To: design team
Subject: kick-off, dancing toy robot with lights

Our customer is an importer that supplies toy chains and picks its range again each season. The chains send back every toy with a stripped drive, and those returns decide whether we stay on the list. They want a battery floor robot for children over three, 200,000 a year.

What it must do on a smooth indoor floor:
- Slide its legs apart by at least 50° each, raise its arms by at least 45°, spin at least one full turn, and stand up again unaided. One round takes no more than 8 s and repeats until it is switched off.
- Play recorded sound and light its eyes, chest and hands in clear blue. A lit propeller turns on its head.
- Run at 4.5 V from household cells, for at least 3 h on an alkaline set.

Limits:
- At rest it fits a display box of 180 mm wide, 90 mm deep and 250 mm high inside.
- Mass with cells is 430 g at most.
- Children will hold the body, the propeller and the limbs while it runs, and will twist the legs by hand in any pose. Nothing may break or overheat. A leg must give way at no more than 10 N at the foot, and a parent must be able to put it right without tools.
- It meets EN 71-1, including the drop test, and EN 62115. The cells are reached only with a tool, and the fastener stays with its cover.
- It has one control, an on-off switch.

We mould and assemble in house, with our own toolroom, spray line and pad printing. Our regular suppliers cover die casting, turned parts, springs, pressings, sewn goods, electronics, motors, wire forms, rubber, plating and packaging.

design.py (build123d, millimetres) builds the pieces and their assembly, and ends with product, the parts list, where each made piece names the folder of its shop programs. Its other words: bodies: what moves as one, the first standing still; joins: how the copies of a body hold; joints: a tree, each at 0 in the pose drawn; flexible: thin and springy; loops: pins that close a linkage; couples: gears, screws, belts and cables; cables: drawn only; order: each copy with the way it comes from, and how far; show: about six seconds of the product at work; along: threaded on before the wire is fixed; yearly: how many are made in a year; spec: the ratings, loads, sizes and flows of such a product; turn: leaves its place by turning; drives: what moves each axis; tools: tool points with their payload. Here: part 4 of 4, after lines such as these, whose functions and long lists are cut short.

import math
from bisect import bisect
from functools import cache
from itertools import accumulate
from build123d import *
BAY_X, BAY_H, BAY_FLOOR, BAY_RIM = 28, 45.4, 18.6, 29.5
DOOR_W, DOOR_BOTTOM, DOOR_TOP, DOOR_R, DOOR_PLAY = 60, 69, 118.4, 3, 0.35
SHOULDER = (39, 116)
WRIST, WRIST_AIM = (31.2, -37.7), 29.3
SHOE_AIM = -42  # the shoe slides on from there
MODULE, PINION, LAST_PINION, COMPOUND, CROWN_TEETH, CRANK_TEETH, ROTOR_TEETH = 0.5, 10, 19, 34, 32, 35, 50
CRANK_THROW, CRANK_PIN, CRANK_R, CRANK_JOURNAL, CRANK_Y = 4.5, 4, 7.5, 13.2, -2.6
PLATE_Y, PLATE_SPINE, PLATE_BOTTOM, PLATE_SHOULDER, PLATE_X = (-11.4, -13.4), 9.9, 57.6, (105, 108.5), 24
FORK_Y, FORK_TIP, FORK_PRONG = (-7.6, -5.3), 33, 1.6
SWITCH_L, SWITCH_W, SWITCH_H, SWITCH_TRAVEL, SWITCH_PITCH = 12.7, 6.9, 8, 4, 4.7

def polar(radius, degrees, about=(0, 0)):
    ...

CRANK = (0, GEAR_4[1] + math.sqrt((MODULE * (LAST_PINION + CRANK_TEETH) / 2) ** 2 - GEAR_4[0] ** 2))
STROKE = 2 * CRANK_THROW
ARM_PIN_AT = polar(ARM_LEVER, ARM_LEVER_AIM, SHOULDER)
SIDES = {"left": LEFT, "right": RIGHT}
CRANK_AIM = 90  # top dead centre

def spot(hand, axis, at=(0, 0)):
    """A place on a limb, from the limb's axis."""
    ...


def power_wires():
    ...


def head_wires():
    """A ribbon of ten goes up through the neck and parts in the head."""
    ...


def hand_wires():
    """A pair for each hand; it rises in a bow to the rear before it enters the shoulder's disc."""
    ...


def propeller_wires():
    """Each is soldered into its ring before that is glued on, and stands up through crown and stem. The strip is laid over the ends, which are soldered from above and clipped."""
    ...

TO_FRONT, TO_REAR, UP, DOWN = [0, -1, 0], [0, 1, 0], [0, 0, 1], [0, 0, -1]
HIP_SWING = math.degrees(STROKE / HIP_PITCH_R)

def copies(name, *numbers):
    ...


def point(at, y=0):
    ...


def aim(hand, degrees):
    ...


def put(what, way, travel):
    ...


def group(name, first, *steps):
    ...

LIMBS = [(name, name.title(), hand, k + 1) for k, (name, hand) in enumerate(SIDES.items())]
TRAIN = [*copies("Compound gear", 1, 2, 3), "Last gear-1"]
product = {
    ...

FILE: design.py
    "loops": [
        {"type": "slot", "between": ["limb plate", "crank"], "at": point(polar(CRANK_THROW, CRANK_AIM, CRANK), sum(PLATE_Y) / 2), "axis": TO_FRONT, "along": [1, 0, 0]},
        *[{"type": "slot", "between": ["limb plate", f"{side} arm"], "at": point(spot(hand, ARM_PIN_AT), sum(FORK_Y) / 2), "axis": TO_FRONT, "along": [1, 0, 0]} for side, _, hand, _ in LIMBS],
    ],
    "couples": [
        {"follows": "gear 4", "drive": "crank", "ratio": -CRANK_TEETH / LAST_PINION, "between": [TRAIN[-1], "Crank gear-1"]},
        *[{"follows": f"gear {k}", "drive": f"gear {k + 1}", "ratio": -COMPOUND / PINION, "between": TRAIN[k - 1 : k + 1]} for k in (3, 2, 1)],
        {"follows": "motor rotor", "drive": "gear 1", "ratio": -COMPOUND / PINION, "between": ["Motor pinion-1", "Compound gear-1"]},
        {"follows": "cone", "drive": "gear 2", "ratio": -PINION / CROWN_TEETH, "between": ["Crown gear-1", "Compound gear-2"]},
        *[{"follows": f"{side} hip", "drive": "limb plate", "ratio": HIP_SWING / STROKE, "between": [f"Hip gear-{k}", "Limb plate-1"]} for side, _, _, k in LIMBS],
        {"follows": "propeller rotor", "drive": "propeller", "ratio": -ROTOR_TEETH / PINION, "between": ["Motor pinion-2", "Propeller gear-1"]},
    ],

    # One rail: 4.5 V from three AA cells, through the slide switch (the only stop), Q5 against reversed cells and a 0.75 A resettable fuse against shorts; 0.4 A as it dances.
    # Dance motor: transistor Q1, socket J2; 0.1 A as it runs, 0.37 A (1.5 W) stalled. The controller reads that on the shunt R4, and after a second over 0.25 A stops both motors until the toy is switched off.
    # Propeller motor: Q2, J3.1-2; 0.15 A (0.7 W) stalled. Slip rings for the lamp strip: the rail, J3.3-4. Speaker: the song chip U2 and the bridge Q3, Q6 to Q8, J3.5-6.
    # Eyes: a pin of the controller, J3.7-10. Hands: Q4, J4. Chest: Q4, J5. There is no other sensor, and no brake or encoder.
    # A lamp's white lead is its anode: J3.7 and J3.9, J4.1 and J4.3, J5.1.
    "cables": [*power_wires(), *head_wires(), *hand_wires(), *propeller_wires()],
    "drives": [
        {"joint": "crank", "by": ["Motor-1", "Motor shaft-1"], "rated": 0.15, "peak": 0.15, "speed": 92},  # the clutch sets the torque; 15 splits a minute, with the cone at 100 rpm. On fresh cells it can't pass 130 rpm; the body would lift off its rim at 170
        {"joint": "propeller", "by": ["Propeller motor-1", "Propeller motor shaft-1"], "rated": 0.0015, "peak": 0.006, "speed": 3600},
    ],
    "tools": [{"on": f"Hand-{k}", "at": point(spot(hand, SHOULDER, polar(-20, 90 + WRIST_AIM, WRIST))), "payload_kg": 0} for _, _, hand, k in LIMBS],
    "order": [
        group("clutch", "Crank shaft-1", put("Clutch spring-1", TO_FRONT, 22), put("Crank gear-1", TO_FRONT, 14), put("Crank-1", TO_FRONT, 10)),
        group("cone", "Cone-1", put("Grip ring-1", DOWN, 5)),
        group("spindle", "Spindle-1", put("Crown gear-1", DOWN, 45), put("Thrust washer-1", DOWN, 12), put("@cone", DOWN, 12)),  # both presses are made with the spindle's head on an anvil
        group("motor", ["Motor-1", "Motor shaft-1"], put("Motor pinion-1", TO_REAR, 9)),
        group("gearbox", "Gear case rear-1", put(copies("Gear pin", 1, 2, 3, 4), TO_FRONT, 22), *[put(gear, TO_FRONT, 22) for gear in TRAIN], put("@motor", TO_FRONT, 22), put("@clutch", TO_FRONT, 24), put("@spindle", TO_FRONT, 16), put("Gear case front-1", TO_FRONT, 32), put(copies("Closing screw", 1, 2), TO_FRONT, 26)),
        *[step for side, Side, hand, k in LIMBS for step in (
            group(f"{side} hand", f"Hand-{k}", put(f"Hand lamp-{k}", aim(hand, 90 + WRIST_AIM), 12)),
            group(f"{side} arm", f"{Side} arm rear-1", put(f"@{side} hand", TO_FRONT, 14), put(f"{Side} arm front-1", TO_FRONT, 14), put(copies("Arm screw", 2 * k - 1, 2 * k), TO_REAR, 16), put(f"Arm clip-{k}", TO_FRONT, 10)),
            group(f"{side} leg front", f"{Side} leg front-1", put(f"Hip gear-{k}", TO_FRONT, 14), put(f"Wheel-{2 * k - 1}", DOWN, 24)),
            group(f"{side} leg", f"{Side} leg rear-1", put(f"Wheel-{2 * k}", DOWN, 24), put(f"Axle-{k}", TO_FRONT, 22), put(f"@{side} leg front", TO_FRONT, 22), put(copies("Leg screw", 2 * k - 1, 2 * k), TO_REAR, 22), put(f"Shoe-{k}", aim(hand, SHOE_AIM), 26)),
        )],
        group("propeller gear", "Propeller gear-1", put("Lower slip ring-1", UP, 28), put("Upper slip ring-1", UP, 24), put("Propeller pin-1", DOWN, 12)),
        group("propeller motor", ["Propeller motor-1", "Propeller motor shaft-1"], put("Motor pinion-2", UP, 8)),
        group("propeller drive", "Carrier-1", put("@propeller motor", DOWN, 12), put(copies("Motor screw", 1, 2), UP, 16), put("@propeller gear", UP, 14), put(copies("Wiper", 1, 2), UP, 20), put(copies("Wiper screw", 1, 2), UP, 24), put("Crown-1", UP, 34), put(copies("Carrier screw", 1, 2, 3, 4), DOWN, 22), put("Propeller bottom-1", UP, 16), put("Lamp strip-1", UP, 6), put("Propeller top-1", UP, 6)),
        group("face", "Visor-1", put("Head front-1", TO_FRONT, 44), put(copies("Eye lamp", 1, 2), TO_REAR, 38)),
        group("head", "Head rear-1", put(["Speaker-1", "Speaker cone-1", "Speaker gasket-1", "Speaker terminals-1"], TO_FRONT, 42), put("@propeller drive", TO_FRONT, 32), put(copies("Ear cap", 1, 2), TO_FRONT, 26), put("@face", TO_FRONT, 32), put(copies("Head screw", 1, 2, 3, 4), TO_REAR, 52)),
        group("chest", "Chest window-1", put("Torso front-1", TO_FRONT, 42), put("Chest lamp-1", TO_REAR, 38), put(["Left dome front-1", "Right dome front-1"], TO_REAR, 14)),
        group("minus contact", "End contact-1", put("Cell spring-1", [-1, 0, 0], 4)),
        group("upper bridge", "Bridge contact-2", put("Cell spring-2", [1, 0, 0], 4)),
        group("lower bridge", "Bridge contact-1", put("Cell spring-3", [-1, 0, 0], 4)),
        {"put": ["Torso rear-1"]},
        *[put(contact, TO_REAR, 26) for contact in ("@minus contact", "End contact-2", "@upper bridge", "@lower bridge")],
        put(["Switch-1", "Switch lever-1"], TO_FRONT, 48),
        put(["Left dome rear-1", "Right dome rear-1"], TO_FRONT, 26),
        put("@gearbox", TO_FRONT, 32),
        put(copies("Case screw", 1, 2, 3, 4, 5, 6), TO_FRONT, 32),
        *[put(f"@{side} {part}", TO_FRONT, 42) for part in ("leg", "arm") for side in SIDES],
        put("Limb plate-1", TO_FRONT, 22),
        put(copies("Plate screw", 1, 2, 3, 4), TO_FRONT, 18),
        put("Main board-1", TO_FRONT, 8),
        put(copies("Board screw", 1, 2), TO_FRONT, 12),
        put("@head", TO_FRONT, 64),
        put("@chest", TO_FRONT, 44),
        put([*copies("Torso screw", 1, 2, 3, 4, 5, 6, 7), *copies("Shoulder screw", 1, 2)], TO_REAR, 58),
        put(copies("Cell", 1, 2, 3), TO_REAR, 22),
        {"put": ["Door-1"], "path": [[0, 0.5, -1.4], [0, 14, 0]], "turn": {"at": [0, BAY_RIM + 6, DOOR_TOP], "axis": [1, 0, 0], "angle": 11}},
        put("Door screw-1", TO_REAR, 16),
    ],
    "show": [
        {"move": {"switch": SWITCH_TRAVEL}, "seconds": 0.2},
        {"light": True, "seconds": 0.2},
        {"move": {"crank": 180, "propeller": 1080}, "seconds": 2, "steady": True},
        {"move": {"crank": 360, "propeller": 2160}, "seconds": 2, "steady": True},
    ],
    "spec": {
        "size": [162, 80, 220],
        "grams": 390,
        "volts": 4.5,
        "work": [{"drive": "crank", "by": "motor", "out": "left hip", "travel": 57, "newtons": 90, "rated": 150}],  # N mm: each hip lifts half of the toy out of the split
    },
}
